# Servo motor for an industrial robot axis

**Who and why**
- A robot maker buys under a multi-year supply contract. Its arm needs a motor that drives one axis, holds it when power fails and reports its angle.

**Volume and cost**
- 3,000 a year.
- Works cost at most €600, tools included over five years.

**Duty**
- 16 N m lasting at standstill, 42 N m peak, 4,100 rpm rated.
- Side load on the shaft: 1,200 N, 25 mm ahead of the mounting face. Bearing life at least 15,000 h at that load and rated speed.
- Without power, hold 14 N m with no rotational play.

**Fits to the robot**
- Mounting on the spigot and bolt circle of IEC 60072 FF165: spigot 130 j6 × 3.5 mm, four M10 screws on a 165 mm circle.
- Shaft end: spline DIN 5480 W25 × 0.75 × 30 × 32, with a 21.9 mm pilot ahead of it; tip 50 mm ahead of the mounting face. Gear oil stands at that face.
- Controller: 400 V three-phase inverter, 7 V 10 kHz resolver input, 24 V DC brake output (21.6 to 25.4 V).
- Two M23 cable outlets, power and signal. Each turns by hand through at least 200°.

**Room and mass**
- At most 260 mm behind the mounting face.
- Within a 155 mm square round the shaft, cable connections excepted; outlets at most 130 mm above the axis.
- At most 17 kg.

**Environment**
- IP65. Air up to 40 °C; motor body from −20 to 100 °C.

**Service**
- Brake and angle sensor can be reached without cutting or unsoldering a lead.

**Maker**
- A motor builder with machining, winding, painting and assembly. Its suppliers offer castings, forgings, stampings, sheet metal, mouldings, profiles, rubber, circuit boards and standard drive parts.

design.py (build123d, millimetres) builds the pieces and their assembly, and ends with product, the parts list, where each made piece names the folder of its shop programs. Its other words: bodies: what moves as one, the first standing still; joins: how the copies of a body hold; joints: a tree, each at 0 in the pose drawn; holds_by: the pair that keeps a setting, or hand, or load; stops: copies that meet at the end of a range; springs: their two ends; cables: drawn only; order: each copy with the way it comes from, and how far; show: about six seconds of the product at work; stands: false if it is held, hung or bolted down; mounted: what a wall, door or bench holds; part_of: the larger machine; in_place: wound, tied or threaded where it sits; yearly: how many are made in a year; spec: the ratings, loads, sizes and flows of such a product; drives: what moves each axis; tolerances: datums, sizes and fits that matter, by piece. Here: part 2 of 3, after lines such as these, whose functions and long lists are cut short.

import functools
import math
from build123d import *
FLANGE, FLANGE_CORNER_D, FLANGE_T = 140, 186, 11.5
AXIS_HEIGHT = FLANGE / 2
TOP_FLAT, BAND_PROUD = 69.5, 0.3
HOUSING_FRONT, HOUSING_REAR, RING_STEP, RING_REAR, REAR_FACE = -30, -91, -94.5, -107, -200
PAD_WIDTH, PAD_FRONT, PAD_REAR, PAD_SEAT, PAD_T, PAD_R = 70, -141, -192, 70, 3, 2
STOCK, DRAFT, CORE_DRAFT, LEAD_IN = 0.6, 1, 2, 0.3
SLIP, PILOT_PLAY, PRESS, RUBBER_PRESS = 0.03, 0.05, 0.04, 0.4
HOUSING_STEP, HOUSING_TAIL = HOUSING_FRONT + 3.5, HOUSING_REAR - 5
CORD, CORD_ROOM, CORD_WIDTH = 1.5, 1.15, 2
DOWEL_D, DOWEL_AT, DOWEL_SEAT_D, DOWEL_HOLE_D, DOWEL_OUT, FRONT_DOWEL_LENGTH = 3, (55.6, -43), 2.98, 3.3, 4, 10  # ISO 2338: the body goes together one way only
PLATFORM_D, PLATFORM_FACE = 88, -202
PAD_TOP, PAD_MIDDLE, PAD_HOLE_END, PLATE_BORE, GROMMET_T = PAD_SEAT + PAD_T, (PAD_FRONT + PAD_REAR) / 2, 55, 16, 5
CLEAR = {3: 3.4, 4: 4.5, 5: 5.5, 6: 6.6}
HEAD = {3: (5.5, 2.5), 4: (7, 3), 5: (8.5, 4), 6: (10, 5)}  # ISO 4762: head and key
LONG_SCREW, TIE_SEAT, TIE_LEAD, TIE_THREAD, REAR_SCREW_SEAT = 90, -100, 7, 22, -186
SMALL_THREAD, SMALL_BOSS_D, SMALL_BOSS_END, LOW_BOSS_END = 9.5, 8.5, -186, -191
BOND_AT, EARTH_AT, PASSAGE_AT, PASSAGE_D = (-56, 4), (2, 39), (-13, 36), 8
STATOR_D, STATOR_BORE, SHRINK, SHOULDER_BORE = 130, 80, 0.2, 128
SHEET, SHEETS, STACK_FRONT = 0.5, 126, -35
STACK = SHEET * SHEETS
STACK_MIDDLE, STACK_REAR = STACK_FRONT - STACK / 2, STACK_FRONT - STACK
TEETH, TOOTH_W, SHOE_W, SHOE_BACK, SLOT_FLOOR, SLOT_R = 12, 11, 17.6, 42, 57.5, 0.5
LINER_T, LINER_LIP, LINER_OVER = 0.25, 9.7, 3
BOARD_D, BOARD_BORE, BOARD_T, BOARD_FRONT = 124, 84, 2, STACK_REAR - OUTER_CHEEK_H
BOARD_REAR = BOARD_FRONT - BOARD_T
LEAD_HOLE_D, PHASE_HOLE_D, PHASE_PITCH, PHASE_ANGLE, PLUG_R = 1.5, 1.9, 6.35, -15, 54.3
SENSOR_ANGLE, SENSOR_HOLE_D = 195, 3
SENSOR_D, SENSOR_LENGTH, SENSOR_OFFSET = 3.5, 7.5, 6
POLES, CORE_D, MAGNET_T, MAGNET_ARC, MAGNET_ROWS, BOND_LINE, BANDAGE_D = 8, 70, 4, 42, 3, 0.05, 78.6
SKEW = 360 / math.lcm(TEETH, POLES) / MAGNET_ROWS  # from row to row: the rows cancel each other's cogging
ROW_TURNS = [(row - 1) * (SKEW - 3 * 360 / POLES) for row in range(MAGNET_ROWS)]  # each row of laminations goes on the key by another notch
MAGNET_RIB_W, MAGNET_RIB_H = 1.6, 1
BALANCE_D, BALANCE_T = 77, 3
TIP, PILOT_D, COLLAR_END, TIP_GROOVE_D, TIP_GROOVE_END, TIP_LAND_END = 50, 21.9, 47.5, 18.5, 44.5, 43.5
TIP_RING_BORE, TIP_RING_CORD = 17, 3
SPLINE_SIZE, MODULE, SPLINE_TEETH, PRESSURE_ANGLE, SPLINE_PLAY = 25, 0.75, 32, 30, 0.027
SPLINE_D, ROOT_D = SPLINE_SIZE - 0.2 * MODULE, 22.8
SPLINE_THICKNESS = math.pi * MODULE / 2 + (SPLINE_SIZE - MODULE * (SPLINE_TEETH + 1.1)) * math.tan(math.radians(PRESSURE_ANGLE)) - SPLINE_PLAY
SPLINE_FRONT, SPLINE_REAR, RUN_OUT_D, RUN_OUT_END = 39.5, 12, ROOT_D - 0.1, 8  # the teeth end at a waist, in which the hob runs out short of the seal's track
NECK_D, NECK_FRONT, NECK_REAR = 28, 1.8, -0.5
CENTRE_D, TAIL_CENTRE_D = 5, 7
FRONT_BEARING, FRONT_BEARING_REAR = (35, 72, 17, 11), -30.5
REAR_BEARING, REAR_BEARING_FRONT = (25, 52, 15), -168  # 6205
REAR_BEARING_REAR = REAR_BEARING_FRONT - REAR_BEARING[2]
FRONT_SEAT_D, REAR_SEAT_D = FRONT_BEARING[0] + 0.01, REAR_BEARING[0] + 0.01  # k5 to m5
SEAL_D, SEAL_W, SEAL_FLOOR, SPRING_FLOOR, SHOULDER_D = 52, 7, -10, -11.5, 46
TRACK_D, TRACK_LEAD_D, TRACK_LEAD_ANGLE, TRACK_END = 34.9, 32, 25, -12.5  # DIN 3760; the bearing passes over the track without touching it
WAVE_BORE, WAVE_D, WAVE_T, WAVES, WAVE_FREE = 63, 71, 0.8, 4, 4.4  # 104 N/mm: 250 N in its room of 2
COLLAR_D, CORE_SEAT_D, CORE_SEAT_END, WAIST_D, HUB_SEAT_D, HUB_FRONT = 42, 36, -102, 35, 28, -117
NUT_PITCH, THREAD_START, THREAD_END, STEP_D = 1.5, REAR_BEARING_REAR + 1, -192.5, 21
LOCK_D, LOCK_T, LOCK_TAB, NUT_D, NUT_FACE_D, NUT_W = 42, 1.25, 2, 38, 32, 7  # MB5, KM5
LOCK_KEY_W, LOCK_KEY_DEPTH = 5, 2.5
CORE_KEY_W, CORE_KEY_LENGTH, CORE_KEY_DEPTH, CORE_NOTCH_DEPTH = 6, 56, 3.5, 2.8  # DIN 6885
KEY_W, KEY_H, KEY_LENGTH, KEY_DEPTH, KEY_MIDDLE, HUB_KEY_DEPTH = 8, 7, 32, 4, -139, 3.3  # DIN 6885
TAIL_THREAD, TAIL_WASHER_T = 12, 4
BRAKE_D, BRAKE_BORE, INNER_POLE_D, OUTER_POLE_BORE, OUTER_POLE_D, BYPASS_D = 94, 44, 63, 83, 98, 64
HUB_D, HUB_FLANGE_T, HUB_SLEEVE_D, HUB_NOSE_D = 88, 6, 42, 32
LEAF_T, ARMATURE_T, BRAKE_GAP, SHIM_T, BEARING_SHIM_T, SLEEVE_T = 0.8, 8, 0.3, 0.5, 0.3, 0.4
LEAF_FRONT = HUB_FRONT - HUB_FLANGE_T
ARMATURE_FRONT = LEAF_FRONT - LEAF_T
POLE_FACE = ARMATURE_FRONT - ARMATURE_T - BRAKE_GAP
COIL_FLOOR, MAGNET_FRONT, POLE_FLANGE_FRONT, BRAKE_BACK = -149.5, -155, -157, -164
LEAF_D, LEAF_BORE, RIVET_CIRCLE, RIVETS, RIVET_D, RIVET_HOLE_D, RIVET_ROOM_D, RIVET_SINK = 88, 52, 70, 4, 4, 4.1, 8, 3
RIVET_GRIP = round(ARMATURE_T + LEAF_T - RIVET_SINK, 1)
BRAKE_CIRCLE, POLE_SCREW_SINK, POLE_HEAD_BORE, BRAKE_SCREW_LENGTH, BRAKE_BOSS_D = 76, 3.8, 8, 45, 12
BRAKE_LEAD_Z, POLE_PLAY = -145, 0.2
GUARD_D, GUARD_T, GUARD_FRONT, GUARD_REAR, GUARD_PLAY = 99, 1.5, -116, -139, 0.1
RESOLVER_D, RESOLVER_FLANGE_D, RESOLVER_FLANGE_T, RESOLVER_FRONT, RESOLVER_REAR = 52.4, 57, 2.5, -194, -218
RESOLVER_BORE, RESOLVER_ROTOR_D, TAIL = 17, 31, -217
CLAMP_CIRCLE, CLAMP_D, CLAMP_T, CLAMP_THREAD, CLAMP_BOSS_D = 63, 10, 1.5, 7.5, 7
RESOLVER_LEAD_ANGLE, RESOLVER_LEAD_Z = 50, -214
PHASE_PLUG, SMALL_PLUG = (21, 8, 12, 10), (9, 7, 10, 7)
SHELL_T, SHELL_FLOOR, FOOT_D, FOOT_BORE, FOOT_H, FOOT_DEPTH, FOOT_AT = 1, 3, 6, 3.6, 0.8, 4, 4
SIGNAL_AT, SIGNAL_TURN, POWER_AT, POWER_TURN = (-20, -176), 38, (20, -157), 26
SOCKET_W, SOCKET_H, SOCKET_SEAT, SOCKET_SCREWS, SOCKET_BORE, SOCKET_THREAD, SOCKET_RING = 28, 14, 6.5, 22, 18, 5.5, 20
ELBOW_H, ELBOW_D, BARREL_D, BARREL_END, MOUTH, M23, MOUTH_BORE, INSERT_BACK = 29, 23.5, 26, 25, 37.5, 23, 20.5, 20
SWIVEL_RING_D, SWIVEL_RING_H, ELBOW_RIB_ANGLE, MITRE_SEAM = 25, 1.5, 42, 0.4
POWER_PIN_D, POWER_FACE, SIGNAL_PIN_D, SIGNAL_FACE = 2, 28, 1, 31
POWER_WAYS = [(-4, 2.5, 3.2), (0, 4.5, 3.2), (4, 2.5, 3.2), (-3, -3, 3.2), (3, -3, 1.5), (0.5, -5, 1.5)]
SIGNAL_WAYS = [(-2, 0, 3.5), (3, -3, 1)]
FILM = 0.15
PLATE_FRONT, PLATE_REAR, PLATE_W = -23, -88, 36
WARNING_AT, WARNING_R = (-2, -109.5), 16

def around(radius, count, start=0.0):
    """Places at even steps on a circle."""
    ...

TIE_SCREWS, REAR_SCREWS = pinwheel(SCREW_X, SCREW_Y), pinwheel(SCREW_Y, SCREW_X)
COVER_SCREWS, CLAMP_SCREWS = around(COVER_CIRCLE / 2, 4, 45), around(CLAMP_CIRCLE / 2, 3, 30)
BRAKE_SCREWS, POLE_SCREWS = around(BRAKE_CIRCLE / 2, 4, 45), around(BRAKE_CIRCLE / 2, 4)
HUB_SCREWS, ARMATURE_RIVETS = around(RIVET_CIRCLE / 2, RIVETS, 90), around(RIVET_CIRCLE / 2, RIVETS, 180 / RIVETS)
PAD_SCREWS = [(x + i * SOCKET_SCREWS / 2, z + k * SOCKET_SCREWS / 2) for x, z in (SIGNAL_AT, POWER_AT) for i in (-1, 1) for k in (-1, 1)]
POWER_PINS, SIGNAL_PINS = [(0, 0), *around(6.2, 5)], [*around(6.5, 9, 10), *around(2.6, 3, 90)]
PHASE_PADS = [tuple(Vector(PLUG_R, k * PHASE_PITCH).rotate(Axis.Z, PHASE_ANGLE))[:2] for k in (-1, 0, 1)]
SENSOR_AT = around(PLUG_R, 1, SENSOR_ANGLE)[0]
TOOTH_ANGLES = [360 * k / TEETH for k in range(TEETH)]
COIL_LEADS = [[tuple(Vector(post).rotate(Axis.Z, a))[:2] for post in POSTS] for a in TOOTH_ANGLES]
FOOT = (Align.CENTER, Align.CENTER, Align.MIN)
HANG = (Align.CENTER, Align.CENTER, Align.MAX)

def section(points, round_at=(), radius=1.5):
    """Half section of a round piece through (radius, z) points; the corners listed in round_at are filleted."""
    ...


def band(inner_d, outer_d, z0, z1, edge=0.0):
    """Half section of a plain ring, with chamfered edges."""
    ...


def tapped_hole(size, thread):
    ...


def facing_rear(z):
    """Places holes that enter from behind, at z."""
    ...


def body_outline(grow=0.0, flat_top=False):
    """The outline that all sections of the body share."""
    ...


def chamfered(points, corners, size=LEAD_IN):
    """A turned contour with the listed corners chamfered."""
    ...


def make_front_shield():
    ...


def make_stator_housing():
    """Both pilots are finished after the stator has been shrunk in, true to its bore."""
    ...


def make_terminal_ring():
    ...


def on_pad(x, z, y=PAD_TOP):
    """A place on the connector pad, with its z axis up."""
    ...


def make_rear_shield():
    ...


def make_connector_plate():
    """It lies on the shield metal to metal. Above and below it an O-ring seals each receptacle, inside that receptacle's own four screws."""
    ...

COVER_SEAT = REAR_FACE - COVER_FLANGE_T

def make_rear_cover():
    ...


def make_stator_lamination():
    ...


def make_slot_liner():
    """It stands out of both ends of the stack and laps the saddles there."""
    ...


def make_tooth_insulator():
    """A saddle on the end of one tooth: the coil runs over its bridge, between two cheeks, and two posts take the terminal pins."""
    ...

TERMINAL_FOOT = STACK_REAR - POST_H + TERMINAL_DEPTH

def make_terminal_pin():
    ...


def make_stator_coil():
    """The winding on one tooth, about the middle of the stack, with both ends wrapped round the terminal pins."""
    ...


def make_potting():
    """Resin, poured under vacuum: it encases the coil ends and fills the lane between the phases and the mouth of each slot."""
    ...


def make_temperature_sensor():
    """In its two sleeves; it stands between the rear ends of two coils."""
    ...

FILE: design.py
def make_connection_board():
    """Its origin is on the face that lies on the insulators' cheeks; z points to the rear, so y is kept and x is turned over."""
    with BuildPart() as board:
        with BuildSketch():
            Circle(BOARD_D / 2)
            Circle(BOARD_BORE / 2, mode=Mode.SUBTRACT)
            for places, d in ((sum(COIL_LEADS, []), LEAD_HOLE_D), (PHASE_PADS, PHASE_HOLE_D), ([SENSOR_AT], SENSOR_HOLE_D)):
                with Locations(*[(-x, y) for x, y in places]):
                    Circle(d / 2, mode=Mode.SUBTRACT)
        extrude(amount=BOARD_T)
    return board.part


# ================================================================ Rotor

COLLAR_REAR = STACK_FRONT + BALANCE_T
HUB_SEAT_END = REAR_BEARING_FRONT + 1
TIP_RING_SEAT_D = TIP_RING_BORE + 0.4
TRACK_FRONT = NECK_REAR - (TRACK_D - TRACK_LEAD_D) / 2 / math.tan(math.radians(TRACK_LEAD_ANGLE))
PILOT_CUT = chamfered([(0, TIP), (PILOT_D / 2, TIP), (PILOT_D / 2, SPLINE_FRONT)], (1,), 0.7)
SPLINE_CUT = chamfered([PILOT_CUT[-1], (SPLINE_D / 2, SPLINE_FRONT), (SPLINE_D / 2, SPLINE_REAR)], (1,), 0.7)[1:]
WAIST_CUT = [(RUN_OUT_D / 2, SPLINE_REAR), (RUN_OUT_D / 2, RUN_OUT_END), (NECK_D / 2, NECK_FRONT)]
JOURNAL_CUT = [(NECK_D / 2, NECK_REAR), (TRACK_LEAD_D / 2, NECK_REAR), (TRACK_D / 2, TRACK_FRONT), (TRACK_D / 2, TRACK_END),
               (FRONT_SEAT_D / 2, TRACK_END), (FRONT_SEAT_D / 2, FRONT_BEARING_REAR), (COLLAR_D / 2, FRONT_BEARING_REAR)]
# The nut's thread runs out under the bearing, with no relief: the tab washer is centred on its crests and keyed in the full depth of its slot.
TAIL_CUT = chamfered([(0, TAIL), ((RESOLVER_BORE - 0.02) / 2, TAIL), ((RESOLVER_BORE - 0.02) / 2, RESOLVER_FRONT), (STEP_D / 2, RESOLVER_FRONT), (STEP_D / 2, THREAD_END), (REAR_BEARING[0] / 2, THREAD_END),
                      (REAR_BEARING[0] / 2, THREAD_START), (REAR_SEAT_D / 2, THREAD_START),
                      (REAR_SEAT_D / 2, HUB_SEAT_END), ((HUB_SEAT_D - 0.02) / 2, HUB_SEAT_END), ((HUB_SEAT_D - 0.02) / 2, HUB_FRONT), (WAIST_D / 2, HUB_FRONT),
                      (WAIST_D / 2, CORE_SEAT_END - 2), ((CORE_SEAT_D + PRESS) / 2, CORE_SEAT_END), ((CORE_SEAT_D + PRESS) / 2, COLLAR_REAR), (COLLAR_D / 2, COLLAR_REAR)], (1, 5, 9), 0.8)
SHAFT_GROOVES = [(TIP_GROOVE_D, TIP_GROOVE_END, COLLAR_END), (TIP_RING_SEAT_D, SPLINE_FRONT, TIP_LAND_END)]
# Keyways along the top: width, floor, and the centres of their round ends
KEYWAYS = [(CORE_KEY_W, CORE_SEAT_D / 2 - CORE_KEY_DEPTH, STACK_MIDDLE + (CORE_KEY_LENGTH - CORE_KEY_W) / 2, STACK_MIDDLE - (CORE_KEY_LENGTH - CORE_KEY_W) / 2),
           (KEY_W, HUB_SEAT_D / 2 - KEY_DEPTH, KEY_MIDDLE + (KEY_LENGTH - KEY_W) / 2, KEY_MIDDLE - (KEY_LENGTH - KEY_W) / 2),
           (LOCK_KEY_W, REAR_BEARING[0] / 2 - LOCK_KEY_DEPTH, THREAD_START, THREAD_END - 1)]


def involute(angle):
    return math.tan(angle) - angle


def spline_gap():
    """One tooth space of the spline, on the x axis."""
    pitch, angle = MODULE * SPLINE_TEETH / 2, math.radians(PRESSURE_ANGLE)
    half = lambda r: math.pi / SPLINE_TEETH - SPLINE_THICKNESS / 2 / pitch - involute(angle) + involute(math.acos(pitch * math.cos(angle) / r))
    radii = (ROOT_D / 2, pitch, SPLINE_D / 2 + 0.1)
    with BuildSketch() as gap:
        with BuildLine():
            flanks = [ThreePointArc(*[(r * math.cos(half(r)), side * r * math.sin(half(r))) for r in radii]) for side in (1, -1)]
            for end in (0, 1):
                Line(flanks[0] @ end, flanks[1] @ end)
        make_face()
    return gap.sketch


def make_shaft():
    with BuildPart() as shaft:
        revolve(section([*PILOT_CUT, *SPLINE_CUT, *WAIST_CUT, *JOURNAL_CUT, *reversed(TAIL_CUT)]), Axis.Z)
        for d, low, high in SHAFT_GROOVES:
            revolve(band(d, NECK_D, low, high), Axis.Z, mode=Mode.SUBTRACT)
        with BuildSketch(Plane.XY.offset(SPLINE_FRONT)):
            with PolarLocations(0, SPLINE_TEETH, 180 / SPLINE_TEETH):
                add(spline_gap())
        extrude(amount=SPLINE_FRONT - SPLINE_REAR, dir=(0, 0, -1), mode=Mode.SUBTRACT)
        for width, floor, front, rear in KEYWAYS:
            with BuildSketch(Plane(on_pad(0, (front + rear) / 2, floor))):
                SlotCenterToCenter(front - rear, width)
            extrude(amount=10, mode=Mode.SUBTRACT)
        with Locations((0, 0, TIP)):
            Cone(0, CENTRE_D / 2, CENTRE_D / 2 / math.tan(math.radians(30)), align=HANG, mode=Mode.SUBTRACT)
        with Locations(facing_rear(TAIL)(0, 0)):
            add(tapped_hole(5, TAIL_THREAD), mode=Mode.SUBTRACT)
            Cone(0, TAIL_CENTRE_D / 2, TAIL_CENTRE_D / 2 / math.tan(math.radians(30)), align=HANG, mode=Mode.SUBTRACT)
    return shaft.part


@functools.cache
def rotor_bore():
    with BuildSketch() as bore:
        Circle(CORE_SEAT_D / 2)
        with Locations(*[Rotation(0, 0, -turn) for turn in ROW_TURNS]):
            RectangleRounded(CORE_KEY_W + 0.04, CORE_SEAT_D / 2 + CORE_NOTCH_DEPTH, 0.25, align=(Align.CENTER, Align.MIN))
    return bore.sketch


@functools.cache
def rotor_outline():
    with BuildSketch() as outline:
        Circle(CORE_D / 2)
        with PolarLocations(CORE_D / 2, POLES, 180 / POLES):
            RectangleRounded(2 * MAGNET_RIB_H, MAGNET_RIB_W, 0.4)
    return outline.sketch


def make_rotor_lamination():
    # Ribs between the magnets locate them, and three notches for the key stagger the rows
    with BuildPart() as lamination:
        with BuildSketch():
            add(rotor_outline())
            add(rotor_bore(), mode=Mode.SUBTRACT)
        extrude(amount=SHEET)
    return lamination.part


def make_balance_ring():
    with BuildPart() as ring:
        with BuildSketch():
            Circle(BALANCE_D / 2)
            Circle(CORE_SEAT_D / 2, mode=Mode.SUBTRACT)
        extrude(amount=BALANCE_T)
        chamfer(ring.faces().sort_by(Axis.Z)[-1].inner_wires()[0].edges(), 0.5)
    return ring.part


def make_magnet():
    inner = CORE_D + 2 * BOND_LINE
    with BuildPart() as magnet:
        revolve(band(inner, CORE_D + 2 * MAGNET_T, 0, STACK / MAGNET_ROWS).rotate(Axis.Z, -MAGNET_ARC / 2), Axis.Z, MAGNET_ARC)
    return magnet.part


def make_bandage():
    with BuildPart() as bandage:
        revolve(band(CORE_D + 2 * MAGNET_T + 0.04, BANDAGE_D, 0, STACK), Axis.Z)
    return bandage.part


# ================================================================ Brake

# Both pole faces are ground in one pass after the poles have been screwed together, so that the magnet's thickness leaves no step between them.
SPIGOT_END = REAR_BEARING_FRONT + BEARING_SHIM_T
GUARD_SEAT_D = GUARD_D - 2 * GUARD_T - GUARD_PLAY
INNER_POLE_FRONT_CUT = chamfered([(BRAKE_BORE / 2, POLE_FACE), (INNER_POLE_D / 2, POLE_FACE), (INNER_POLE_D / 2, POLE_FLANGE_FRONT), (BRAKE_D / 2, POLE_FLANGE_FRONT), (BRAKE_D / 2, BRAKE_BACK)], (1, 3))
INNER_POLE_REAR_CUT = chamfered([(BRAKE_BORE / 2, SPIGOT_END), ((REAR_BEARING[1] - POLE_PLAY) / 2, SPIGOT_END), ((REAR_BEARING[1] - POLE_PLAY) / 2, BRAKE_BACK), (BRAKE_D / 2, BRAKE_BACK)], (1,))
OUTER_POLE_CUT = chamfered([(BRAKE_D / 2, POLE_FACE), (OUTER_POLE_BORE / 2, POLE_FACE), (OUTER_POLE_BORE / 2, COIL_FLOOR), (BYPASS_D / 2, COIL_FLOOR), (BYPASS_D / 2, MAGNET_FRONT)], (1,))
GUARD_SEAT_CUT = [OUTER_POLE_CUT[0], (GUARD_SEAT_D / 2, POLE_FACE - 1), (GUARD_SEAT_D / 2, GUARD_REAR), (OUTER_POLE_D / 2, GUARD_REAR)]
HUB_END, HUB_NOSE = REAR_BEARING_FRONT + SHIM_T, REAR_BEARING_FRONT + 2
HUB_CUT = chamfered([(HUB_SEAT_D / 2, HUB_END), (HUB_NOSE_D / 2, HUB_END), (HUB_NOSE_D / 2, HUB_NOSE), (HUB_SLEEVE_D / 2, HUB_NOSE), (HUB_SLEEVE_D / 2, LEAF_FRONT),
                     (HUB_D / 2, LEAF_FRONT), (HUB_D / 2, HUB_FRONT)], (3, 5), 0.5)
ARMATURE_REAR = ARMATURE_FRONT - ARMATURE_T


def make_brake_inner_pole():
    """Its flange lies flat on the shield's bosses. Its spigot enters the bearing's seat and holds the outer ring, over a shim that is picked to leave no play."""
    with BuildPart() as pole:
        revolve(section([*INNER_POLE_FRONT_CUT, *reversed(INNER_POLE_REAR_CUT[:-1])]), Axis.Z)
        with Locations(*[facing_rear(BRAKE_BACK)(*p) for p in POLE_SCREWS]):
            CounterBoreHole(CLEAR[4] / 2, POLE_HEAD_BORE / 2, POLE_SCREW_SINK)
        with Locations(*[(x, y, BRAKE_BACK) for x, y in BRAKE_SCREWS]):
            Hole(5 / 2)
    return pole.part


def make_brake_outer_pole():
    with BuildPart() as pole:
        revolve(section([*OUTER_POLE_CUT, (OUTER_POLE_D / 2, MAGNET_FRONT), *reversed(GUARD_SEAT_CUT[1:])]), Axis.Z)
        with Locations(*[(x, y, COIL_FLOOR) for x, y in POLE_SCREWS]):
            Cylinder(4 / 2, COIL_FLOOR - MAGNET_FRONT, align=HANG, mode=Mode.SUBTRACT)
        with Locations(on_pad(0, BRAKE_LEAD_Z, OUTER_POLE_D / 2)):
            Cylinder(FOOT_D / 2, 10, align=HANG, mode=Mode.SUBTRACT)
    return pole.part


def make_lead_guard():
    """A tube round the turning hub and armature; the slack of the leads lies outside it."""
    with BuildPart() as guard:
        revolve(band(GUARD_D - 2 * GUARD_T, GUARD_D, GUARD_FRONT, GUARD_REAR), Axis.Z)
    return guard.part


SLEEVE_BORE, SLEEVE_H, SLEEVE_ARC = (INNER_POLE_D + BYPASS_D) / 2 - SLEEVE_T, COIL_FLOOR - MAGNET_FRONT - 0.3, 358


def make_pole_sleeve():
    """A rolled brass strip in the bypass gap; it centres the outer pole on the inner."""
    with BuildPart() as sleeve:
        revolve(band(SLEEVE_BORE, SLEEVE_BORE + 2 * SLEEVE_T, 0, SLEEVE_H), Axis.Z, SLEEVE_ARC)
    return sleeve.part


def make_brake_magnet():
    with BuildPart() as magnet:
        revolve(band(INNER_POLE_D + 0.2, BRAKE_D - 1, MAGNET_FRONT, POLE_FLANGE_FRONT), Axis.Z)
        with Locations(*[(x, y, MAGNET_FRONT) for x, y in POLE_SCREWS]):
            Hole(CLEAR[5] / 2)
    return magnet.part


def make_brake_coil():
    with BuildPart() as coil:
        revolve(band(INNER_POLE_D + 0.2, OUTER_POLE_BORE - 0.2, COIL_FLOOR, POLE_FACE - 1, 0.8), Axis.Z)
    return coil.part


def make_brake_armature():
    with BuildPart() as armature:
        revolve(band(BRAKE_BORE, BRAKE_D, ARMATURE_FRONT, ARMATURE_REAR), Axis.Z)
        with Locations(*[facing_rear(ARMATURE_REAR)(*p) for p in ARMATURE_RIVETS]):
            CounterBoreHole(RIVET_HOLE_D / 2, RIVET_ROOM_D / 2, RIVET_SINK)
        with Locations(*[(x, y, ARMATURE_FRONT) for x, y in HUB_SCREWS]):
            Hole(RIVET_ROOM_D / 2)
    return armature.part


def make_brake_spring():
    with BuildPart() as leaf:
        with BuildSketch():
            Circle(LEAF_D / 2)
            Circle(LEAF_BORE / 2, mode=Mode.SUBTRACT)
            with Locations(*HUB_SCREWS, *ARMATURE_RIVETS):
                Circle(RIVET_HOLE_D / 2, mode=Mode.SUBTRACT)
        extrude(amount=LEAF_T)
    return leaf.part


def make_brake_hub():
    """Its sleeve runs back through the poles and seats on the fixed bearing's inner ring, over a shim that is picked to set the brake's gap."""
    with BuildPart() as hub:
        revolve(section([*HUB_CUT, (HUB_SEAT_D / 2 + 0.5, HUB_FRONT), (HUB_SEAT_D / 2, HUB_FRONT - 0.5)]), Axis.Z)
        with BuildSketch(Plane.XY.offset(HUB_FRONT)):
            Rectangle(KEY_W, HUB_SEAT_D / 2 + HUB_KEY_DEPTH, align=(Align.CENTER, Align.MIN))
        extrude(amount=HUB_END - HUB_FRONT, mode=Mode.SUBTRACT)
        for places, d in ((HUB_SCREWS, 4), (ARMATURE_RIVETS, RIVET_ROOM_D)):
            with Locations(*[(x, y, HUB_FRONT) for x, y in places]):
                Hole(d / 2)
    return hub.part


# ================================================================ Bought parts


@functools.cache
def make_cap_screw(size, length):
    """ISO 4762"""
    head, key = HEAD[size]
    tip = 0.12 * size
    with BuildPart() as screw:
        revolve(section([(0, -length), (size / 2 - tip, -length), (size / 2, tip - length), (size / 2, 0), (head / 2, 0), (head / 2, 0.9 * size), (0.45 * head, size), (0, size)]), Axis.Z)
        with BuildSketch(Plane.XY.offset(size)):
            RegularPolygon(key / 2, 6, major_radius=False)
        extrude(amount=-0.55 * size, mode=Mode.SUBTRACT)
    return screw.part


def make_dowel(length):
    """ISO 2338"""
    with BuildPart() as dowel:
        Cylinder(DOWEL_D / 2, length, align=FOOT)
        chamfer(dowel.edges().filter_by(GeomType.CIRCLE), LEAD_IN)
    return dowel.part


def make_washer(bore, outside, thickness):
    with BuildPart() as washer:
        revolve(band(bore, outside, 0, thickness), Axis.Z)
    return washer.part


def make_rivet(grip):
    head, rise = 1.75 * RIVET_D / 2, 0.6 * RIVET_D
    with BuildPart() as rivet:
        with BuildSketch(Plane.XZ):
            with BuildLine():
                Polyline((head, 0), (RIVET_D / 2, 0), (RIVET_D / 2, -grip), (head, -grip))
                TangentArc((0, rise), (head, 0), tangent=(1, 0))
                TangentArc((0, -grip - rise), (head, -grip), tangent=(1, 0))
                Line((0, rise), (0, -grip - rise))
            make_face()
        revolve(axis=Axis.Z)
    return rivet.part


@functools.cache
def make_o_ring(bore, cord):
    with BuildPart() as ring:
        Torus((bore + cord) / 2, cord / 2)
    return ring.part


def make_inner_ring(bore, outside, width, ball=0):
    with BuildPart() as ring:
        revolve(band(bore, bore + 0.32 * (outside - bore), 0, width), Axis.Z)
        if ball:
            with Locations((0, 0, width / 2)):
                Torus((bore + outside) / 4, ball / 2 + 0.03, mode=Mode.SUBTRACT)
    return ring.part


def make_outer_ring(bore, outside, width, ball=0):
    """With its two sunk seals and its row of balls."""
    inner, seal, outer = (bore + 0.34 * (outside - bore)) / 2, (bore + 0.66 * (outside - bore)) / 2, outside / 2
    with BuildPart() as ring:
        revolve(section([(inner, 0.3), (seal, 0.3), (seal, 0), (outer - 0.3, 0), (outer, 0.3), (outer, width - 0.3), (outer - 0.3, width), (seal, width), (seal, width - 0.3), (inner, width - 0.3)]), Axis.Z)
        if ball:
            with Locations((0, 0, width / 2)):
                Torus((bore + outside) / 4, ball / 2)
    return ring.part


WAVE_ROOM = SPRING_FLOOR - FRONT_BEARING_REAR - FRONT_BEARING[2]


def make_wave_spring():
    swing, steps = (WAVE_ROOM + 0.2 - WAVE_T) / 2, 12 * WAVES
    wave = lambda d: Edge.make_spline([Vector(*p, swing * math.cos(2 * math.pi * WAVES * k / steps) - WAVE_T / 2) for k, p in enumerate(around(d / 2, steps))], periodic=True)
    with BuildPart() as spring:
        extrude(Face.make_surface_from_curves(wave(WAVE_BORE), wave(WAVE_D)), amount=WAVE_T, dir=(0, 0, 1))
    return spring.part


def make_shaft_seal():
    """DIN 3760 form A; its open side and its lip look toward the robot's gear oil."""
    shaft, case = TRACK_D / 2, SEAL_D / 2
    with BuildPart() as seal:
        revolve(section([(shaft + 1, 0), (case - 0.5, 0), (case, 0.5), (case, SEAL_W), (case - 2.5, SEAL_W), (case - 2.8, 2), (shaft + 3, 2), (shaft + 3, SEAL_W - 1),
                         (shaft + 1, SEAL_W - 1), (shaft, SEAL_W - 2.3), (shaft, SEAL_W - 2.6), (shaft + 1, 2)]), Axis.Z)
    return seal.part


def make_key(width, height, length):
    with BuildPart() as key:
        with BuildSketch():
            SlotOverall(length, width)
        extrude(amount=height)
    return key.part


def make_lock_washer():
    """DIN 5406 MB5: the inner tab lies in the shaft's slot, and one outer tab in a slot of the nut."""
    with BuildPart() as washer:
        with BuildSketch():
            Circle(NUT_FACE_D / 2)
            Circle(REAR_BEARING[0] / 2 + 0.05, mode=Mode.SUBTRACT)
            with Locations((0, REAR_BEARING[0] / 2 - LOCK_TAB)):
                Rectangle(LOCK_KEY_W - 0.2, 3, align=(Align.CENTER, Align.MIN))
        extrude(amount=LOCK_T)
        with BuildSketch(Plane.XY.offset(0.4)):
            with PolarLocations(NUT_FACE_D / 2 - 0.5, 13):
                Rectangle((LOCK_D - NUT_FACE_D) / 2 + 0.4, 4, align=(Align.MIN, Align.CENTER))
            with Locations((NUT_D / 2 - 0.4, 0)):
                Rectangle(5, 5, align=(Align.MIN, Align.CENTER), mode=Mode.SUBTRACT)
        extrude(amount=LOCK_T - 0.4)
        with Locations((NUT_D / 2 - 1, 0, LOCK_T)):
            Box(1.2, 4, 4, align=FOOT)
    return washer.part


def make_shaft_nut():
    """DIN 981 KM5"""
    bore, outside = REAR_BEARING[0] / 2, NUT_D / 2
    with BuildPart() as nut:
        revolve(section([(bore, 0), (NUT_FACE_D / 2, 0), (outside, 1.7), (outside, NUT_W), (bore, NUT_W)]), Axis.Z)
        with PolarLocations(outside, 4):
            Box(4, 5, NUT_W, align=FOOT, mode=Mode.SUBTRACT)
    return nut.part


def make_resolver_stator():
    bore, body, flange = RESOLVER_ROTOR_D / 2 + 0.4, (RESOLVER_D - SLIP) / 2, RESOLVER_FLANGE_D / 2
    back = PLATFORM_FACE - RESOLVER_FLANGE_T
    with BuildPart() as stator:
        revolve(section([(bore + 4, RESOLVER_FRONT), (body - 0.5, RESOLVER_FRONT), (body, RESOLVER_FRONT - 0.5), (body, PLATFORM_FACE), (flange, PLATFORM_FACE), (flange, back), (body, back),
                         (body, RESOLVER_REAR), (bore + 4, RESOLVER_REAR), (bore, RESOLVER_REAR + 3), (bore, RESOLVER_FRONT - 3)]), Axis.Z)
        with Locations(Rotation(0, 0, RESOLVER_LEAD_ANGLE - 90) * on_pad(0, RESOLVER_LEAD_Z, body)):
            Cylinder(FOOT_D / 2, FOOT_DEPTH + 0.5, align=HANG, mode=Mode.SUBTRACT)
    return stator.part


def make_resolver_rotor():
    bore, sleeve, core = RESOLVER_BORE / 2, STEP_D / 2, RESOLVER_ROTOR_D / 2
    with BuildPart() as rotor:
        revolve(section([(bore, RESOLVER_FRONT), (sleeve, RESOLVER_FRONT), (sleeve, RESOLVER_FRONT - 2), (core, RESOLVER_FRONT - 3), (core, RESOLVER_REAR + 3), (sleeve, RESOLVER_REAR + 2),
                         (sleeve, RESOLVER_REAR), (bore, RESOLVER_REAR)]), Axis.Z)
    return rotor.part


def make_resolver_clamp():
    """Its toe, toward -x, bears on the resolver's flange; its heel stands just clear of the shield."""
    with BuildPart() as clamp:
        with Locations((0, 0, RESOLVER_FLANGE_T + CLAMP_T)):
            Cylinder(CLAMP_D / 2, RESOLVER_FLANGE_T + CLAMP_T - 0.15, align=HANG)
        with Locations((-CLAMP_CIRCLE / 2, 0)):
            Cylinder(RESOLVER_FLANGE_D / 2 + 0.3, RESOLVER_FLANGE_T, align=FOOT, mode=Mode.SUBTRACT)
        Hole(CLEAR[3] / 2 - 0.1)
    return clamp.part


def keyed(width, thickness):
    """The section in which a plug fits its socket one way only."""
    with BuildSketch() as shape:
        Rectangle(width, thickness)
        chamfer(vertices().group_by(Axis.Y)[-1], 1.2)
    return shape.sketch


def make_socket(size, tails=0, foot=0.0):
    """A socket that opens along z, with the catch for the plug's latch. It has solder tails, or a hollow foot of this depth toward -y, which lines the hole for the leads."""
    width, thickness, height, _ = size
    with BuildPart() as socket:
        Box(width, thickness, height, align=FOOT)
        with Locations((0, thickness / 2, height - 3)):
            Box(3, 1.2, 1.5)
        if tails:
            with GridLocations(PHASE_PITCH, 0, tails, 1):
                Cylinder(PHASE_HOLE_D / 2 - 0.15, BOARD_T + 0.5, align=HANG)
        if foot:
            with Locations(Plane((0, -thickness / 2, FOOT_AT), z_dir=(0, -1, 0))):
                Cylinder(FOOT_D / 2 + 0.8, FOOT_H, align=FOOT)
                Cylinder(FOOT_D / 2 - BOND_LINE, FOOT_H + foot, align=FOOT)
                Cylinder(FOOT_BORE / 2, FOOT_H + foot, align=FOOT, mode=Mode.SUBTRACT)
        extrude(Plane.XY.offset(SHELL_FLOOR) * keyed(width - 2 * SHELL_T, thickness - 2 * SHELL_T), amount=height, mode=Mode.SUBTRACT)
    return socket.part


def make_plug(size):
    """The plug as it sits in that socket."""
    width, thickness, height, out = size
    with BuildPart() as plug:
        extrude(Plane.XY.offset(SHELL_FLOOR) * keyed(width - 2 * SHELL_T - 0.1, thickness - 2 * SHELL_T - 0.1), amount=height - SHELL_FLOOR)
        with Locations((0, 0, height)):
            Box(width, thickness, out, align=FOOT)
        with Locations((0, thickness / 2, height + 2)):
            Box(3, 3, 2)
        with Locations((0, thickness / 2 + 1.1, height + 3)):
            Box(3, 0.8, 7.5, align=HANG)
    return plug.part


def make_clamping_grommet(ways):
    """A slit rubber plug that is opened round the leads and grips each, so that the swivel pulls on no joint. Its neck lines the connector plate, which holds it down."""
    with BuildPart() as plug:
        Cylinder((SOCKET_BORE + RUBBER_PRESS) / 2, GROMMET_T, align=HANG)
        Cylinder(PLATE_BORE / 2 - 0.1, PAD_T, align=FOOT)
        for x, y, d in ways:
            with Locations((x, y)):
                Hole(d / 2)
    return plug.part


LUG_T, LUG_BARREL_D, EARTH_WASHER_T = 0.8, 5, 0.5


def make_ring_lug(reach):
    """A ring terminal for M4, with its sleeve, along x."""
    with BuildPart() as lug:
        with BuildSketch():
            Circle(4)
            Rectangle(8, 4, align=(Align.MIN, Align.CENTER))
            Circle(4.3 / 2, mode=Mode.SUBTRACT)
        extrude(amount=LUG_T)
        with BuildSketch(Plane.YZ.offset(6)):
            with Locations((0, LUG_BARREL_D / 2)):
                Circle(LUG_BARREL_D / 2)
        extrude(amount=reach - 6)
        fillet(lug.edges().sort_by(Axis.X)[-1], 1.5)
    return lug.part


@functools.cache
def make_receptacle_flange():
    with BuildPart() as flange:
        with BuildSketch():
            RectangleRounded(SOCKET_W, SOCKET_W, 1.5)
        extrude(amount=SOCKET_H)
        revolve(section([(0, 0), (20, 0), (20, SOCKET_SEAT + 0.5), (SOCKET_W / 2 - 0.3, SOCKET_H - 2), (SOCKET_W / 2 - 0.3, SOCKET_H), (0, SOCKET_H)]), Axis.Z, mode=Mode.INTERSECT)
        with Locations((0, 0, SOCKET_SEAT)):
            with GridLocations(SOCKET_SCREWS, SOCKET_SCREWS, 2, 2):
                Cylinder(3.1, SOCKET_H, align=FOOT, mode=Mode.SUBTRACT)
                Hole(3.2 / 2)
        revolve(section([(0, 0), (SOCKET_BORE / 2, 0), (SOCKET_BORE / 2, 4), (10.5, 4), (10.5, SOCKET_H), (0, SOCKET_H)]), Axis.Z, mode=Mode.SUBTRACT)
        revolve(band(SOCKET_RING, SOCKET_RING + 2 * CORD_WIDTH, 0, CORD_ROOM), Axis.Z, mode=Mode.SUBTRACT)
    return flange.part


@functools.cache
def make_receptacle_elbow():
    """A mitred elbow with a flat along its top and back, two ribs and a swivel ring; the barrel points along x."""
    top, back = ELBOW_H + BARREL_D / 2, -BARREL_D / 2
    with BuildPart() as elbow:
        revolve(section([(0, 4), (10.45, 4), (10.45, SOCKET_H), (SWIVEL_RING_D / 2, SOCKET_H), (SWIVEL_RING_D / 2, SOCKET_H + SWIVEL_RING_H),
                         (ELBOW_D / 2, SOCKET_H + SWIVEL_RING_H), (ELBOW_D / 2, ELBOW_H), (0, ELBOW_H)]), Axis.Z)
        with BuildSketch(Plane.YZ):
            with Locations((0, ELBOW_H)):
                Circle(BARREL_D / 2)
        extrude(amount=BARREL_END)
        chamfer(elbow.edges().sort_by(Axis.X)[-1], 0.8)
        with BuildSketch(Plane.YZ.offset(back)):
            with Locations((0, ELBOW_H)):
                Circle(BARREL_D / 2 - 0.2)
            with Locations((0, SOCKET_H + 2)):
                Rectangle(BARREL_D - 0.4, ELBOW_H - SOCKET_H - 2, align=(Align.CENTER, Align.MIN))
        corner = extrude(amount=-back + 1, mode=Mode.PRIVATE)
        add(corner & Cylinder(ELBOW_D / 2 + 0.1, top, align=FOOT, mode=Mode.PRIVATE))
        with BuildSketch(Plane.XZ):
            Polygon((back, SOCKET_H + 2), (back, top - 3), (back + 3, top + 0.1), (BARREL_END - 4, top + 0.1), (BARREL_END - 4, ELBOW_H), (0, ELBOW_H), (0, SOCKET_H + 2), align=None)
        extrude(amount=4.5, both=True)
        with Locations((0, 0, SOCKET_H + 3)):
            with PolarLocations(ELBOW_D / 2, 2, 180 - ELBOW_RIB_ANGLE, 4 * ELBOW_RIB_ANGLE):
                Cylinder(0.9, ELBOW_H - SOCKET_H + 2, align=FOOT)
        with BuildSketch(Plane((0, 0, ELBOW_H), x_dir=(0, 1, 0), z_dir=(1, 0, 1))):  # the seam of the mitre
            Rectangle(2 * BARREL_D, BARREL_D * 1.2)
            Ellipse(ELBOW_D / 2 - MITRE_SEAM, (ELBOW_D / 2 - MITRE_SEAM) * math.sqrt(2), mode=Mode.SUBTRACT)
        extrude(amount=MITRE_SEAM / 2, both=True, mode=Mode.SUBTRACT)
        with Locations((0, 0, ELBOW_H)):
            Cylinder(SOCKET_BORE / 2, ELBOW_H, align=HANG, mode=Mode.SUBTRACT)
            Sphere(MOUTH_BORE / 2 - 0.5, mode=Mode.SUBTRACT)
        with BuildSketch(Plane.YZ):
            with Locations((0, ELBOW_H)):
                Circle(MOUTH_BORE / 2)
        extrude(amount=BARREL_END, mode=Mode.SUBTRACT)
    return elbow.part


@functools.cache
def make_receptacle_thread():
    """The plated nose, M23 x 1, along z from the elbow's column."""
    with BuildPart() as nose:
        revolve(section([(MOUTH_BORE / 2, BARREL_END), (M23 / 2 + 0.8, BARREL_END), (M23 / 2 + 0.8, BARREL_END + 2), (M23 / 2, BARREL_END + 2), (M23 / 2, MOUTH - 0.6),
                         (M23 / 2 - 0.6, MOUTH), (MOUTH_BORE / 2, MOUTH)]), Axis.Z)
    return nose.part


def make_insert(face, rim, pins, pin_d):
    """The contact carrier, with a shroud up to rim and a key that polarises the plug."""
    outside = MOUTH_BORE / 2 - 0.02
    with BuildPart() as insert:
        revolve(section([(0, INSERT_BACK), (outside, INSERT_BACK), (outside, rim), (outside - 1.3, rim), (outside - 1.3, face), (0, face)]), Axis.Z)
        with Locations((0, outside - 1.3, face)):
            Box(1.6, 1.6, rim - face, align=FOOT)
        with Locations(*pins):
            Hole(pin_d / 2)
    return insert.part


def make_contact(d):
    """A crimp pin."""
    with BuildPart() as contact:
        revolve(section([(0, INSERT_BACK), (d / 2 + 0.5, INSERT_BACK), (d / 2 + 0.5, INSERT_BACK - 3), (0, INSERT_BACK - 3)]), Axis.Z)
        with Locations((0, 0, INSERT_BACK)):
            Cylinder(d / 2, MOUTH - 2 - INSERT_BACK, align=FOOT)
        fillet(contact.edges().sort_by(Axis.Z)[-1], 0.4 * d)
    return contact.part


def film_on(skin_offset, thickness=FILM):
    """A layer of film round the body."""
    with BuildSketch() as layer:
        add(body_outline(skin_offset + thickness))
        add(body_outline(skin_offset), mode=Mode.SUBTRACT)
    return layer.sketch


def make_rating_label():
    with BuildPart() as label:
        with BuildSketch(Plane.XY.offset(PLATE_FRONT)):
            add(film_on(0.03))
            Rectangle(PLATE_W, FLANGE, align=(Align.CENTER, Align.MIN), mode=Mode.INTERSECT)
        extrude(amount=PLATE_FRONT - PLATE_REAR, dir=(0, 0, -1))
    return label.part


def make_warning_label():
    y, z = WARNING_AT
    with BuildPart() as label:
        extrude(Plane.XY.offset(z - 2 * WARNING_R) * film_on(BAND_PROUD), amount=4 * WARNING_R, dir=(0, 0, 1))
        extrude(Plane.XY.offset(RING_REAR - 0.1) * film_on(0.03, BAND_PROUD), amount=2 * WARNING_R, dir=(0, 0, -1))
        with BuildSketch(Plane((0, y, z), x_dir=(0, 0, 1), z_dir=(-1, 0, 0))):
            RegularPolygon(WARNING_R, 3)
            fillet(vertices(), 1.5)
        extrude(amount=FLANGE, mode=Mode.INTERSECT)
    return label.part

# ================================================================ Assembly

MOTOR = Location(Plane((0, 0, AXIS_HEIGHT), x_dir=(0, 1, 0), z_dir=(1, 0, 0)))
SOCKETS = {"Signal": (SIGNAL_AT, SIGNAL_TURN), "Power": (POWER_AT, POWER_TURN)}


def at(z=0.0, x=0.0, y=0.0, turn=0.0):
    """A place in the motor, facing forward."""
    return MOTOR * Pos(x, y, z) * Rot(0, 0, turn)


def behind(z, x=0.0, y=0.0, turn=0.0):
    """A place in the motor, facing the rear."""
    return at(z, x, y, turn) * Rot(0, 180, 0)


def flange_at(name):
    return MOTOR * on_pad(*SOCKETS[name][0])


def elbow_at(name):
    return flange_at(name) * Rot(0, 0, -SOCKETS[name][1])


def mouth_at(name):
    return elbow_at(name) * Location(Plane((0, 0, ELBOW_H), x_dir=(0, 1, 0), z_dir=(1, 0, 0)))


def on_board(angle):
    """A socket's place on the rear of the board, with its latch outward."""
    return behind(BOARD_REAR, *around(PLUG_R, 1, angle)[0], angle - 90)


def on_foot(radius, angle, z, toward):
    """A socket's place on a round body, with its foot in a radial hole; it opens toward this direction."""
    out = Vector(1, 0).rotate(Axis.Z, angle)
    centre = out * (radius + FOOT_H + SMALL_PLUG[1] / 2) + Vector(0, 0, z) - Vector(toward) * FOOT_AT
    return MOTOR * Location(Plane(centre, x_dir=out.cross(Vector(toward)), z_dir=toward))


RESOLVER_PLUG_WAY = tuple(Vector(0, 1).rotate(Axis.Z, RESOLVER_LEAD_ANGLE))
PLUGS = {"Phase": on_board(PHASE_ANGLE), "Sensor": on_board(SENSOR_ANGLE), "Brake": on_foot(OUTER_POLE_D / 2, 90, BRAKE_LEAD_Z, (0, 0, 1)),
         "Resolver": on_foot((RESOLVER_D - SLIP) / 2, RESOLVER_LEAD_ANGLE, RESOLVER_LEAD_Z, RESOLVER_PLUG_WAY)}
MAGNET_TURNS = [360 * k / POLES + (row - 1) * SKEW for row in range(MAGNET_ROWS) for k in range(POLES)]
RING_DOWEL_LENGTH = HOUSING_REAR - RING_REAR + 2 * DOWEL_OUT

if __name__ == "__main__":
    stator_sheet, rotor_sheet, liner, saddle, coil = make_stator_lamination(), make_rotor_lamination(), make_slot_liner(), make_tooth_insulator(), make_stator_coil()
    magnet, balance_ring, clamp = make_magnet(), make_balance_ring(), make_resolver_clamp()
    rivet, earth_washer = make_rivet(RIVET_GRIP), make_washer(4.3, 8, EARTH_WASHER_T)
    power_pin, signal_pin, terminal_pin = make_contact(POWER_PIN_D), make_contact(SIGNAL_PIN_D), make_terminal_pin()
    body_rings = (HOUSING_STEP + CORD_ROOM / 2, HOUSING_TAIL - CORD_ROOM / 2, RING_REAR - CORD_ROOM / 2)
    assembly = Compound(children=[
        at() * make_front_shield(),  # Front shield-1
        at() * make_stator_housing(),  # Stator housing-1
        at() * make_terminal_ring(),  # Terminal ring-1
        at() * make_rear_shield(),  # Rear shield-1
        at() * make_rear_cover(),  # Rear cover-1
        *[at(z) * make_o_ring(STATOR_D, CORD) for z in body_rings],  # Body O-ring
        at(REAR_FACE - CORD_ROOM / 2) * make_o_ring(PLATFORM_D, CORD),  # Cover O-ring-1
        *[behind(TIE_SEAT, *p) * make_cap_screw(6, LONG_SCREW) for p in TIE_SCREWS],  # Tie screw
        *[behind(REAR_SCREW_SEAT, *p) * make_cap_screw(6, LONG_SCREW) for p in REAR_SCREWS],  # Rear screw, thread lock
        at(HOUSING_FRONT - DOWEL_OUT, *DOWEL_AT) * make_dowel(FRONT_DOWEL_LENGTH),  # Front dowel-1
        at(RING_REAR - DOWEL_OUT, *DOWEL_AT) * make_dowel(RING_DOWEL_LENGTH),  # Ring dowel-1
        *[behind(COVER_SEAT, *p) * make_cap_screw(4, 12) for p in COVER_SCREWS],  # Cover screw, thread lock
        *[at(STACK_FRONT - SHEET * (k + 1)) * stator_sheet for k in range(SHEETS)],  # Stator lamination
        *[at(STACK_REAR - LINER_OVER, turn=a) * liner for a in TOOTH_ANGLES],  # Slot liner
        *[place(z, turn=a) * saddle for place, z in ((at, STACK_FRONT), (behind, STACK_REAR)) for a in TOOTH_ANGLES],  # Tooth insulator
        *[at(STACK_MIDDLE, turn=a) * coil for a in TOOTH_ANGLES],  # Stator coil
        *[at(TERMINAL_FOOT, *p) * terminal_pin for leads in COIL_LEADS for p in leads],  # Terminal pin
        at() * make_potting(),  # Stator potting-1
        at(STACK_REAR - SENSOR_OFFSET, *SENSOR_AT) * make_temperature_sensor(),  # Temperature sensor-1
        behind(BOARD_FRONT) * make_connection_board(),  # Connection board-1
        PLUGS["Phase"] * make_socket(PHASE_PLUG, tails=len(PHASE_PADS)),  # Phase header-1
        PLUGS["Phase"] * make_plug(PHASE_PLUG),  # Phase plug-1
        PLUGS["Sensor"] * make_socket(SMALL_PLUG),  # Sensor socket-1
        PLUGS["Sensor"] * make_plug(SMALL_PLUG),  # Sensor plug-1
        at() * make_shaft(),  # Shaft-1
        at((SPLINE_FRONT + TIP_LAND_END) / 2) * make_o_ring(TIP_RING_BORE, TIP_RING_CORD),  # Spline O-ring-1
        *[at(z) * balance_ring for z in (STACK_FRONT, STACK_REAR - BALANCE_T)],  # Balance ring
        MOTOR * on_pad(0, STACK_MIDDLE, CORE_SEAT_D / 2 - CORE_KEY_DEPTH) * make_key(CORE_KEY_W, CORE_KEY_W, CORE_KEY_LENGTH),  # Core key-1
        *[at(STACK_FRONT - SHEET * (k + 1), turn=ROW_TURNS[k * MAGNET_ROWS // SHEETS]) * rotor_sheet for k in range(SHEETS)],  # Rotor lamination
        *[at(STACK_FRONT - STACK * (k // POLES + 1) / MAGNET_ROWS, turn=turn) * magnet for k, turn in enumerate(MAGNET_TURNS)],  # Rotor magnet
        at(STACK_REAR) * make_bandage(),  # Rotor bandage-1
        at(FRONT_BEARING_REAR) * make_inner_ring(*FRONT_BEARING),  # Front bearing inner ring-1
        at(FRONT_BEARING_REAR) * make_outer_ring(*FRONT_BEARING),  # Front bearing outer ring-1
        at(REAR_BEARING_REAR) * make_inner_ring(*REAR_BEARING),  # Rear bearing inner ring-1
        at(REAR_BEARING_REAR) * make_outer_ring(*REAR_BEARING),  # Rear bearing outer ring-1
        at(SPRING_FLOOR - WAVE_ROOM / 2) * make_wave_spring(),  # Wave spring-1
        at(SEAL_FLOOR) * make_shaft_seal(),  # Shaft seal-1
        MOTOR * on_pad(0, KEY_MIDDLE, HUB_SEAT_D / 2 - KEY_DEPTH) * make_key(KEY_W, KEY_H, KEY_LENGTH),  # Hub key-1
        behind(REAR_BEARING_REAR) * make_lock_washer(),  # Lock washer-1
        behind(REAR_BEARING_REAR - LOCK_T) * make_shaft_nut(),  # Shaft nut-1
        at(REAR_BEARING_FRONT) * make_washer(25.1, 35, SHIM_T),  # Gap shim-1
        at(REAR_BEARING_FRONT) * make_washer(42, REAR_BEARING[1] - 0.1, BEARING_SHIM_T),  # Bearing shim-1
        at() * make_brake_hub(),  # Brake hub-1
        at(ARMATURE_FRONT) * make_brake_spring(),  # Brake spring-1
        at() * make_brake_armature(),  # Brake armature-1
        *[behind(ARMATURE_FRONT, *p) * make_cap_screw(4, 6) for p in HUB_SCREWS],  # Hub screw, thread lock
        *[at(LEAF_FRONT, *p) * rivet for p in ARMATURE_RIVETS],  # Armature rivet
        at() * make_brake_inner_pole(),  # Brake inner pole-1
        at() * make_brake_outer_pole(),  # Brake outer pole-1
        at() * make_brake_magnet(),  # Brake magnet-1
        at(MAGNET_FRONT) * make_pole_sleeve(),  # Pole sleeve-1
        at() * make_brake_coil(),  # Brake coil-1
        at() * make_lead_guard(),  # Lead guard-1
        PLUGS["Brake"] * make_socket(SMALL_PLUG, foot=(OUTER_POLE_D - OUTER_POLE_BORE) / 2),  # Brake socket-1
        PLUGS["Brake"] * make_plug(SMALL_PLUG),  # Brake plug-1
        *[behind(BRAKE_BACK + POLE_SCREW_SINK, *p) * make_cap_screw(4, 10) for p in POLE_SCREWS],  # Pole screw, thread lock
        *[behind(PLATFORM_FACE - 1, *p) * make_cap_screw(5, BRAKE_SCREW_LENGTH) for p in BRAKE_SCREWS],  # Brake screw, thread lock
        *[behind(PLATFORM_FACE, *p) * make_washer(5.3, 10, 1) for p in BRAKE_SCREWS],  # Brake washer
        at() * make_resolver_stator(),  # Resolver stator-1
        at() * make_resolver_rotor(),  # Resolver rotor-1
        PLUGS["Resolver"] * make_socket(SMALL_PLUG, foot=FOOT_DEPTH),  # Resolver socket-1
        PLUGS["Resolver"] * make_plug(SMALL_PLUG),  # Resolver plug-1
        behind(RESOLVER_REAR) * make_washer(5.3, 20, TAIL_WASHER_T),  # Tail washer-1
        behind(RESOLVER_REAR - TAIL_WASHER_T) * make_cap_screw(5, 12),  # Tail screw, thread lock-1
        *[behind(PLATFORM_FACE, *p, 210 + 120 * k) * clamp for k, p in enumerate(CLAMP_SCREWS)],  # Resolver clamp
        *[behind(PLATFORM_FACE - RESOLVER_FLANGE_T - CLAMP_T, *p) * make_cap_screw(3, 10) for p in CLAMP_SCREWS],  # Clamp screw, thread lock
        at(LOW_BOSS_END, *EARTH_AT) * make_ring_lug(13),  # Earth lug-1
        at(LOW_BOSS_END + LUG_T, *EARTH_AT) * earth_washer,  # Earth washer-1
        at(LOW_BOSS_END + LUG_T + EARTH_WASHER_T, *EARTH_AT) * make_cap_screw(4, 8),  # Earth screw-1
        behind(REAR_FACE, *BOND_AT, -5) * make_ring_lug(31),  # Bonding lug-1
        behind(REAR_FACE - LUG_T, *BOND_AT) * earth_washer,  # Earth washer-2
        behind(REAR_FACE - LUG_T - EARTH_WASHER_T, *BOND_AT) * make_cap_screw(4, 8),  # Earth screw-2
        MOTOR * on_pad(0, PAD_MIDDLE, PAD_SEAT) * make_connector_plate(),  # Connector plate-1
        *[flange_at(name) * Pos(0, 0, y) * make_o_ring(SOCKET_RING, CORD) for y in (-PAD_T - CORD_ROOM / 2, CORD_ROOM / 2) for name in SOCKETS],  # Receptacle O-ring
        *[MOTOR * on_pad(*p, PAD_TOP + SOCKET_SEAT) * make_cap_screw(3, 14) for p in PAD_SCREWS],  # Receptacle screw, thread lock
        elbow_at("Signal") * Pos(0, 0, -PAD_T) * make_clamping_grommet(SIGNAL_WAYS),  # Signal clamping grommet-1
        elbow_at("Power") * Pos(0, 0, -PAD_T) * make_clamping_grommet(POWER_WAYS),  # Power clamping grommet-1
        flange_at("Signal") * make_receptacle_flange(),  # Signal flange-1
        elbow_at("Signal") * make_receptacle_elbow(),  # Signal elbow-1
        mouth_at("Signal") * make_receptacle_thread(),  # Signal nose-1
        mouth_at("Signal") * make_insert(SIGNAL_FACE, MOUTH - 3, SIGNAL_PINS, SIGNAL_PIN_D),  # Signal insert-1
        *[mouth_at("Signal") * Pos(*p) * signal_pin for p in SIGNAL_PINS],  # Signal pin
        flange_at("Power") * make_receptacle_flange(),  # Power flange-1
        elbow_at("Power") * make_receptacle_elbow(),  # Power elbow-1
        mouth_at("Power") * make_receptacle_thread(),  # Power nose-1
        mouth_at("Power") * make_insert(POWER_FACE, MOUTH, POWER_PINS, POWER_PIN_D),  # Power insert-1
        *[mouth_at("Power") * Pos(*p) * power_pin for p in POWER_PINS],  # Power pin
        at() * make_rating_label(),  # Rating label-1
        at() * make_warning_label(),  # Warning label-1
    ])


def world(x, y, z):
    """A point of the motor in the product's frame."""
    return [round(z, 2), round(x, 2), round(y + AXIS_HEIGHT, 2)]


def copies(name, count, first=1):
    return [f"{name}-{k}" for k in range(first, first + count)]


def put(names, way, travel):
    return {"put": [names] if isinstance(names, str) else names, "from": way, "travel": travel}


def outward(angle):
    """The radial way at this angle about the shaft, in the product's frame."""
    return [0, *(round(v, 4) for v in around(1, 1, angle)[0])]


def made(folder, material, finish, **more):
    return {"folder": folder, "material": material, "finish": finish, **more}


def bought(name, material, finish, grams, **more):
    return {"bought": name, "material": material, "finish": finish, "grams": grams, **more}


def o_ring(bore, cord):
    return {"bought": f"ORING {bore}x{cord}", "material": "rubber FKM", "finish": "black rubber"}


def screw(size, length):
    return {"bought": f"ISO4762 M{size}x{length}"}


def fits(seat, *rounds, faces=(), runout=0.04):
    """The face that a piece seats on, its round fits (diameter, z, band), which run true to the first, and its faces (radius, z, plus or minus)."""
    points = [[0, -d / 2, z] for d, z, _ in rounds]
    features = [{"at": point, "size": size, **({"position": runout} if k else {}), "ra": 0.8} for k, (point, (_, _, size)) in enumerate(zip(points, rounds))]
    return {"general": "ISO 2768-mK", "datums": [list(seat), points[0]], "features": features + [{"at": [0, -r, z], "place": place} for r, z, place in faces]}


def lead(d, colour, *way):
    """A lead through points of the motor: (point, direction), and the body if that isn't the stator."""
    return {"d": d, "finish": f"{colour} plastic", "through": [[(*body, "stator")[0], world(*p), [v[2], v[0], v[1]]] for p, v, *body in way]}


def in_motor(place, *point):
    """A point of a placed piece, in the motor's coordinates."""
    return tuple((MOTOR.inverse() * place * Pos(*point)).position)


def from_plug(name, size, across=0.0):
    """Where a lead leaves the back of a plug."""
    back = size[2] + size[3]
    start = in_motor(PLUGS[name], across, 0, back)
    return start, tuple(Vector(in_motor(PLUGS[name], across, 0, back + 1)) - Vector(start))


def round_brake(angle, z, way, radius=PLUG_R + 1):
    """A point in the room between the brake and the shield's wall, and the way round it (1 or -1)."""
    return (*around(radius, 1, angle)[0], z), (*around(way, 1, angle + 90)[0], 0)


def to_receptacle(name, way, contact, colour, *start):
    """A lead that ends by rising through the grommet and the column, round the elbow and into its contact."""
    barrel, body = Vector(0, 0, 1).rotate(Axis.Y, -SOCKETS[name][1]), f"{name.lower()} elbow"
    ahead, across, d = way
    return lead(d, colour, *start, (in_motor(elbow_at(name), ahead, across, -PAD_T - GROMMET_T - 2), UP), (in_motor(elbow_at(name), ahead, across, SOCKET_H + 2), UP, body),
                (in_motor(mouth_at(name), *contact, INSERT_BACK - 3), tuple(barrel), body))


FORE, AFT, ABOVE, NEAR = [1, 0, 0], [-1, 0, 0], [0, 0, 1], [0, -1, 0]
UP, AHEAD, ASTERN = (0, 1, 0), (0, 0, 1), (0, 0, -1)
BLACK = "#2c2d30 paint"
POWER_UNIT = "M23 x 1 swivelling angled power receptacle, 6 pins, 630 V 30 A, its earth pin bonded to the shell"
SIGNAL_UNIT = "M23 x 1 swivelling angled signal receptacle, 12 pins, 160 V 7 A"
RESOLVER_UNIT = "frameless resolver size 21, 4 pole pairs, 7 V 10 kHz"
FRONT_UNIT = "deep groove ball bearing 6207-2RS C3, 35 x 72 x 17"
PHASE_UNIT = "keyed and latched board header with crimp plug, 3 ways, pitch 6.35, 600 V 25 A, 150 deg C"
SENSOR_UNIT = "keyed and latched socket with crimp plug, 2 ways, coding A, 50 V 1 A, 150 deg C"
BRAKE_UNIT = "keyed and latched socket on a lead-through bush with crimp plug, 2 ways, coding B, 50 V 3 A, 150 deg C"
RESOLVER_PLUG_UNIT = "keyed and latched socket on a lead-through bush with crimp plug, 6 ways, 50 V 1 A, 150 deg C"
STATOR_SHEETS, ROTOR_SHEETS = copies("Stator lamination", SHEETS), copies("Rotor lamination", SHEETS)
LINERS, SADDLES, COILS = copies("Slot liner", TEETH), copies("Tooth insulator", 2 * TEETH), copies("Stator coil", TEETH)
MAGNETS, TERMINALS, ROW_SHEETS = copies("Rotor magnet", POLES * MAGNET_ROWS), copies("Terminal pin", 2 * TEETH), SHEETS // MAGNET_ROWS
SIGNAL_PARTS = ["Signal elbow-1", "Signal nose-1", "Signal insert-1", *copies("Signal pin", len(SIGNAL_PINS))]
POWER_PARTS = ["Power elbow-1", "Power nose-1", "Power insert-1", *copies("Power pin", len(POWER_PINS))]

product = {
    "name": "Robot axis servo motor with holding brake and resolver",
    "yearly": 3000,
    "part_of": "industrial robot",
    "stands": False,
    "mounted": ["Front shield-1"],
    "pieces": {
        "Front shield": made("front_shield", "aluminium A380", BLACK, inside="aluminium"),  # the turned flange face is masked and stays bare
        "Stator housing": made("stator_housing", "aluminium 6063-T6", BLACK),
        "Terminal ring": made("terminal_ring", "aluminium A380", BLACK),
        "Rear shield": made("rear_shield", "aluminium A380", BLACK),
        "Rear cover": made("rear_cover", "aluminium A380", BLACK),
        "Connector plate": made("connector_plate", "aluminium 5052-H32", BLACK),  # masked underneath and under the receptacles
        "Stator lamination": made("stator_lamination", "electrical steel M400-50A", "steel"),
        "Slot liner": made("slot_liner", "PET", "white plastic", flexible=True),  # the film is faced with aramid paper on both sides (class H)
        "Tooth insulator": made("tooth_insulator", "PPS-GF40", "#d8d2bc plastic"),  # class H, as wire, liners and resin
        "Connection board": made("connection_board", "FR4", "green"),
        "Shaft": made("shaft", "alloy steel 42CrMo4", "steel"),
        "Rotor lamination": made("rotor_lamination", "electrical steel M400-50A", "steel"),
        "Balance ring": made("balance_ring", "stainless steel 304", "stainless steel"),
        "Brake inner pole": made("brake_inner_pole", "mild steel S235", "blackened steel"),
        "Brake outer pole": made("brake_outer_pole", "mild steel S235", "blackened steel"),
        "Brake armature": made("brake_armature", "mild steel S235", "steel"),
        "Brake spring": made("brake_spring", "spring steel", "spring steel", flexible=True),
        "Pole sleeve": made("pole_sleeve", "brass C260", "brass"),
        "Brake hub": made("brake_hub", "steel C45", "blackened steel"),
        "Lead guard": made("lead_guard", "phenolic laminate", "#6b4226 plastic"),
        "Stator coil": bought("enamelled copper wire 0.71, grade 2, class H, 114 turns needle-wound on the tooth, 0.91 ohm", "copper", "copper", 75),
        "Terminal pin": bought("tinned bronze winding pin 1.2 x 10", "phosphor bronze", "tin", 0.1),
        "Stator potting": bought("mineral-filled epoxy potting resin, class H", "epoxy resin", "#7a4a22 plastic", 215),
        "Temperature sensor": bought("winding temperature sensor KTY83-110, 3.5 x 7.5, with its leads in two polyimide sleeves: reinforced insulation, 4 kV", "polyimide", "#c98a2b plastic", 0.15),
        "Phase header": bought(PHASE_UNIT, "PPS-GF40", "black plastic", 3),
        "Phase plug": bought(PHASE_UNIT, "PPS-GF40", "black plastic", 4),
        "Sensor socket": bought(SENSOR_UNIT, "PPS-GF40", "#d8d2bc plastic", 0.6),
        "Sensor plug": bought(SENSOR_UNIT, "PPS-GF40", "#d8d2bc plastic", 1),
        "Brake socket": bought(BRAKE_UNIT, "PPS-GF40", "black plastic", 0.8),
        "Brake plug": bought(BRAKE_UNIT, "PPS-GF40", "black plastic", 1),
        "Resolver socket": bought(RESOLVER_PLUG_UNIT, "PPS-GF40", "#d8d2bc plastic", 0.8),
        "Resolver plug": bought(RESOLVER_PLUG_UNIT, "PPS-GF40", "#d8d2bc plastic", 1),
        "Rotor magnet": bought("NdFeB N38UH arc magnet 78 x 70 x 21, 42 degrees, radially oriented, supplied unmagnetised", "NdFeB", "nickel", 17),
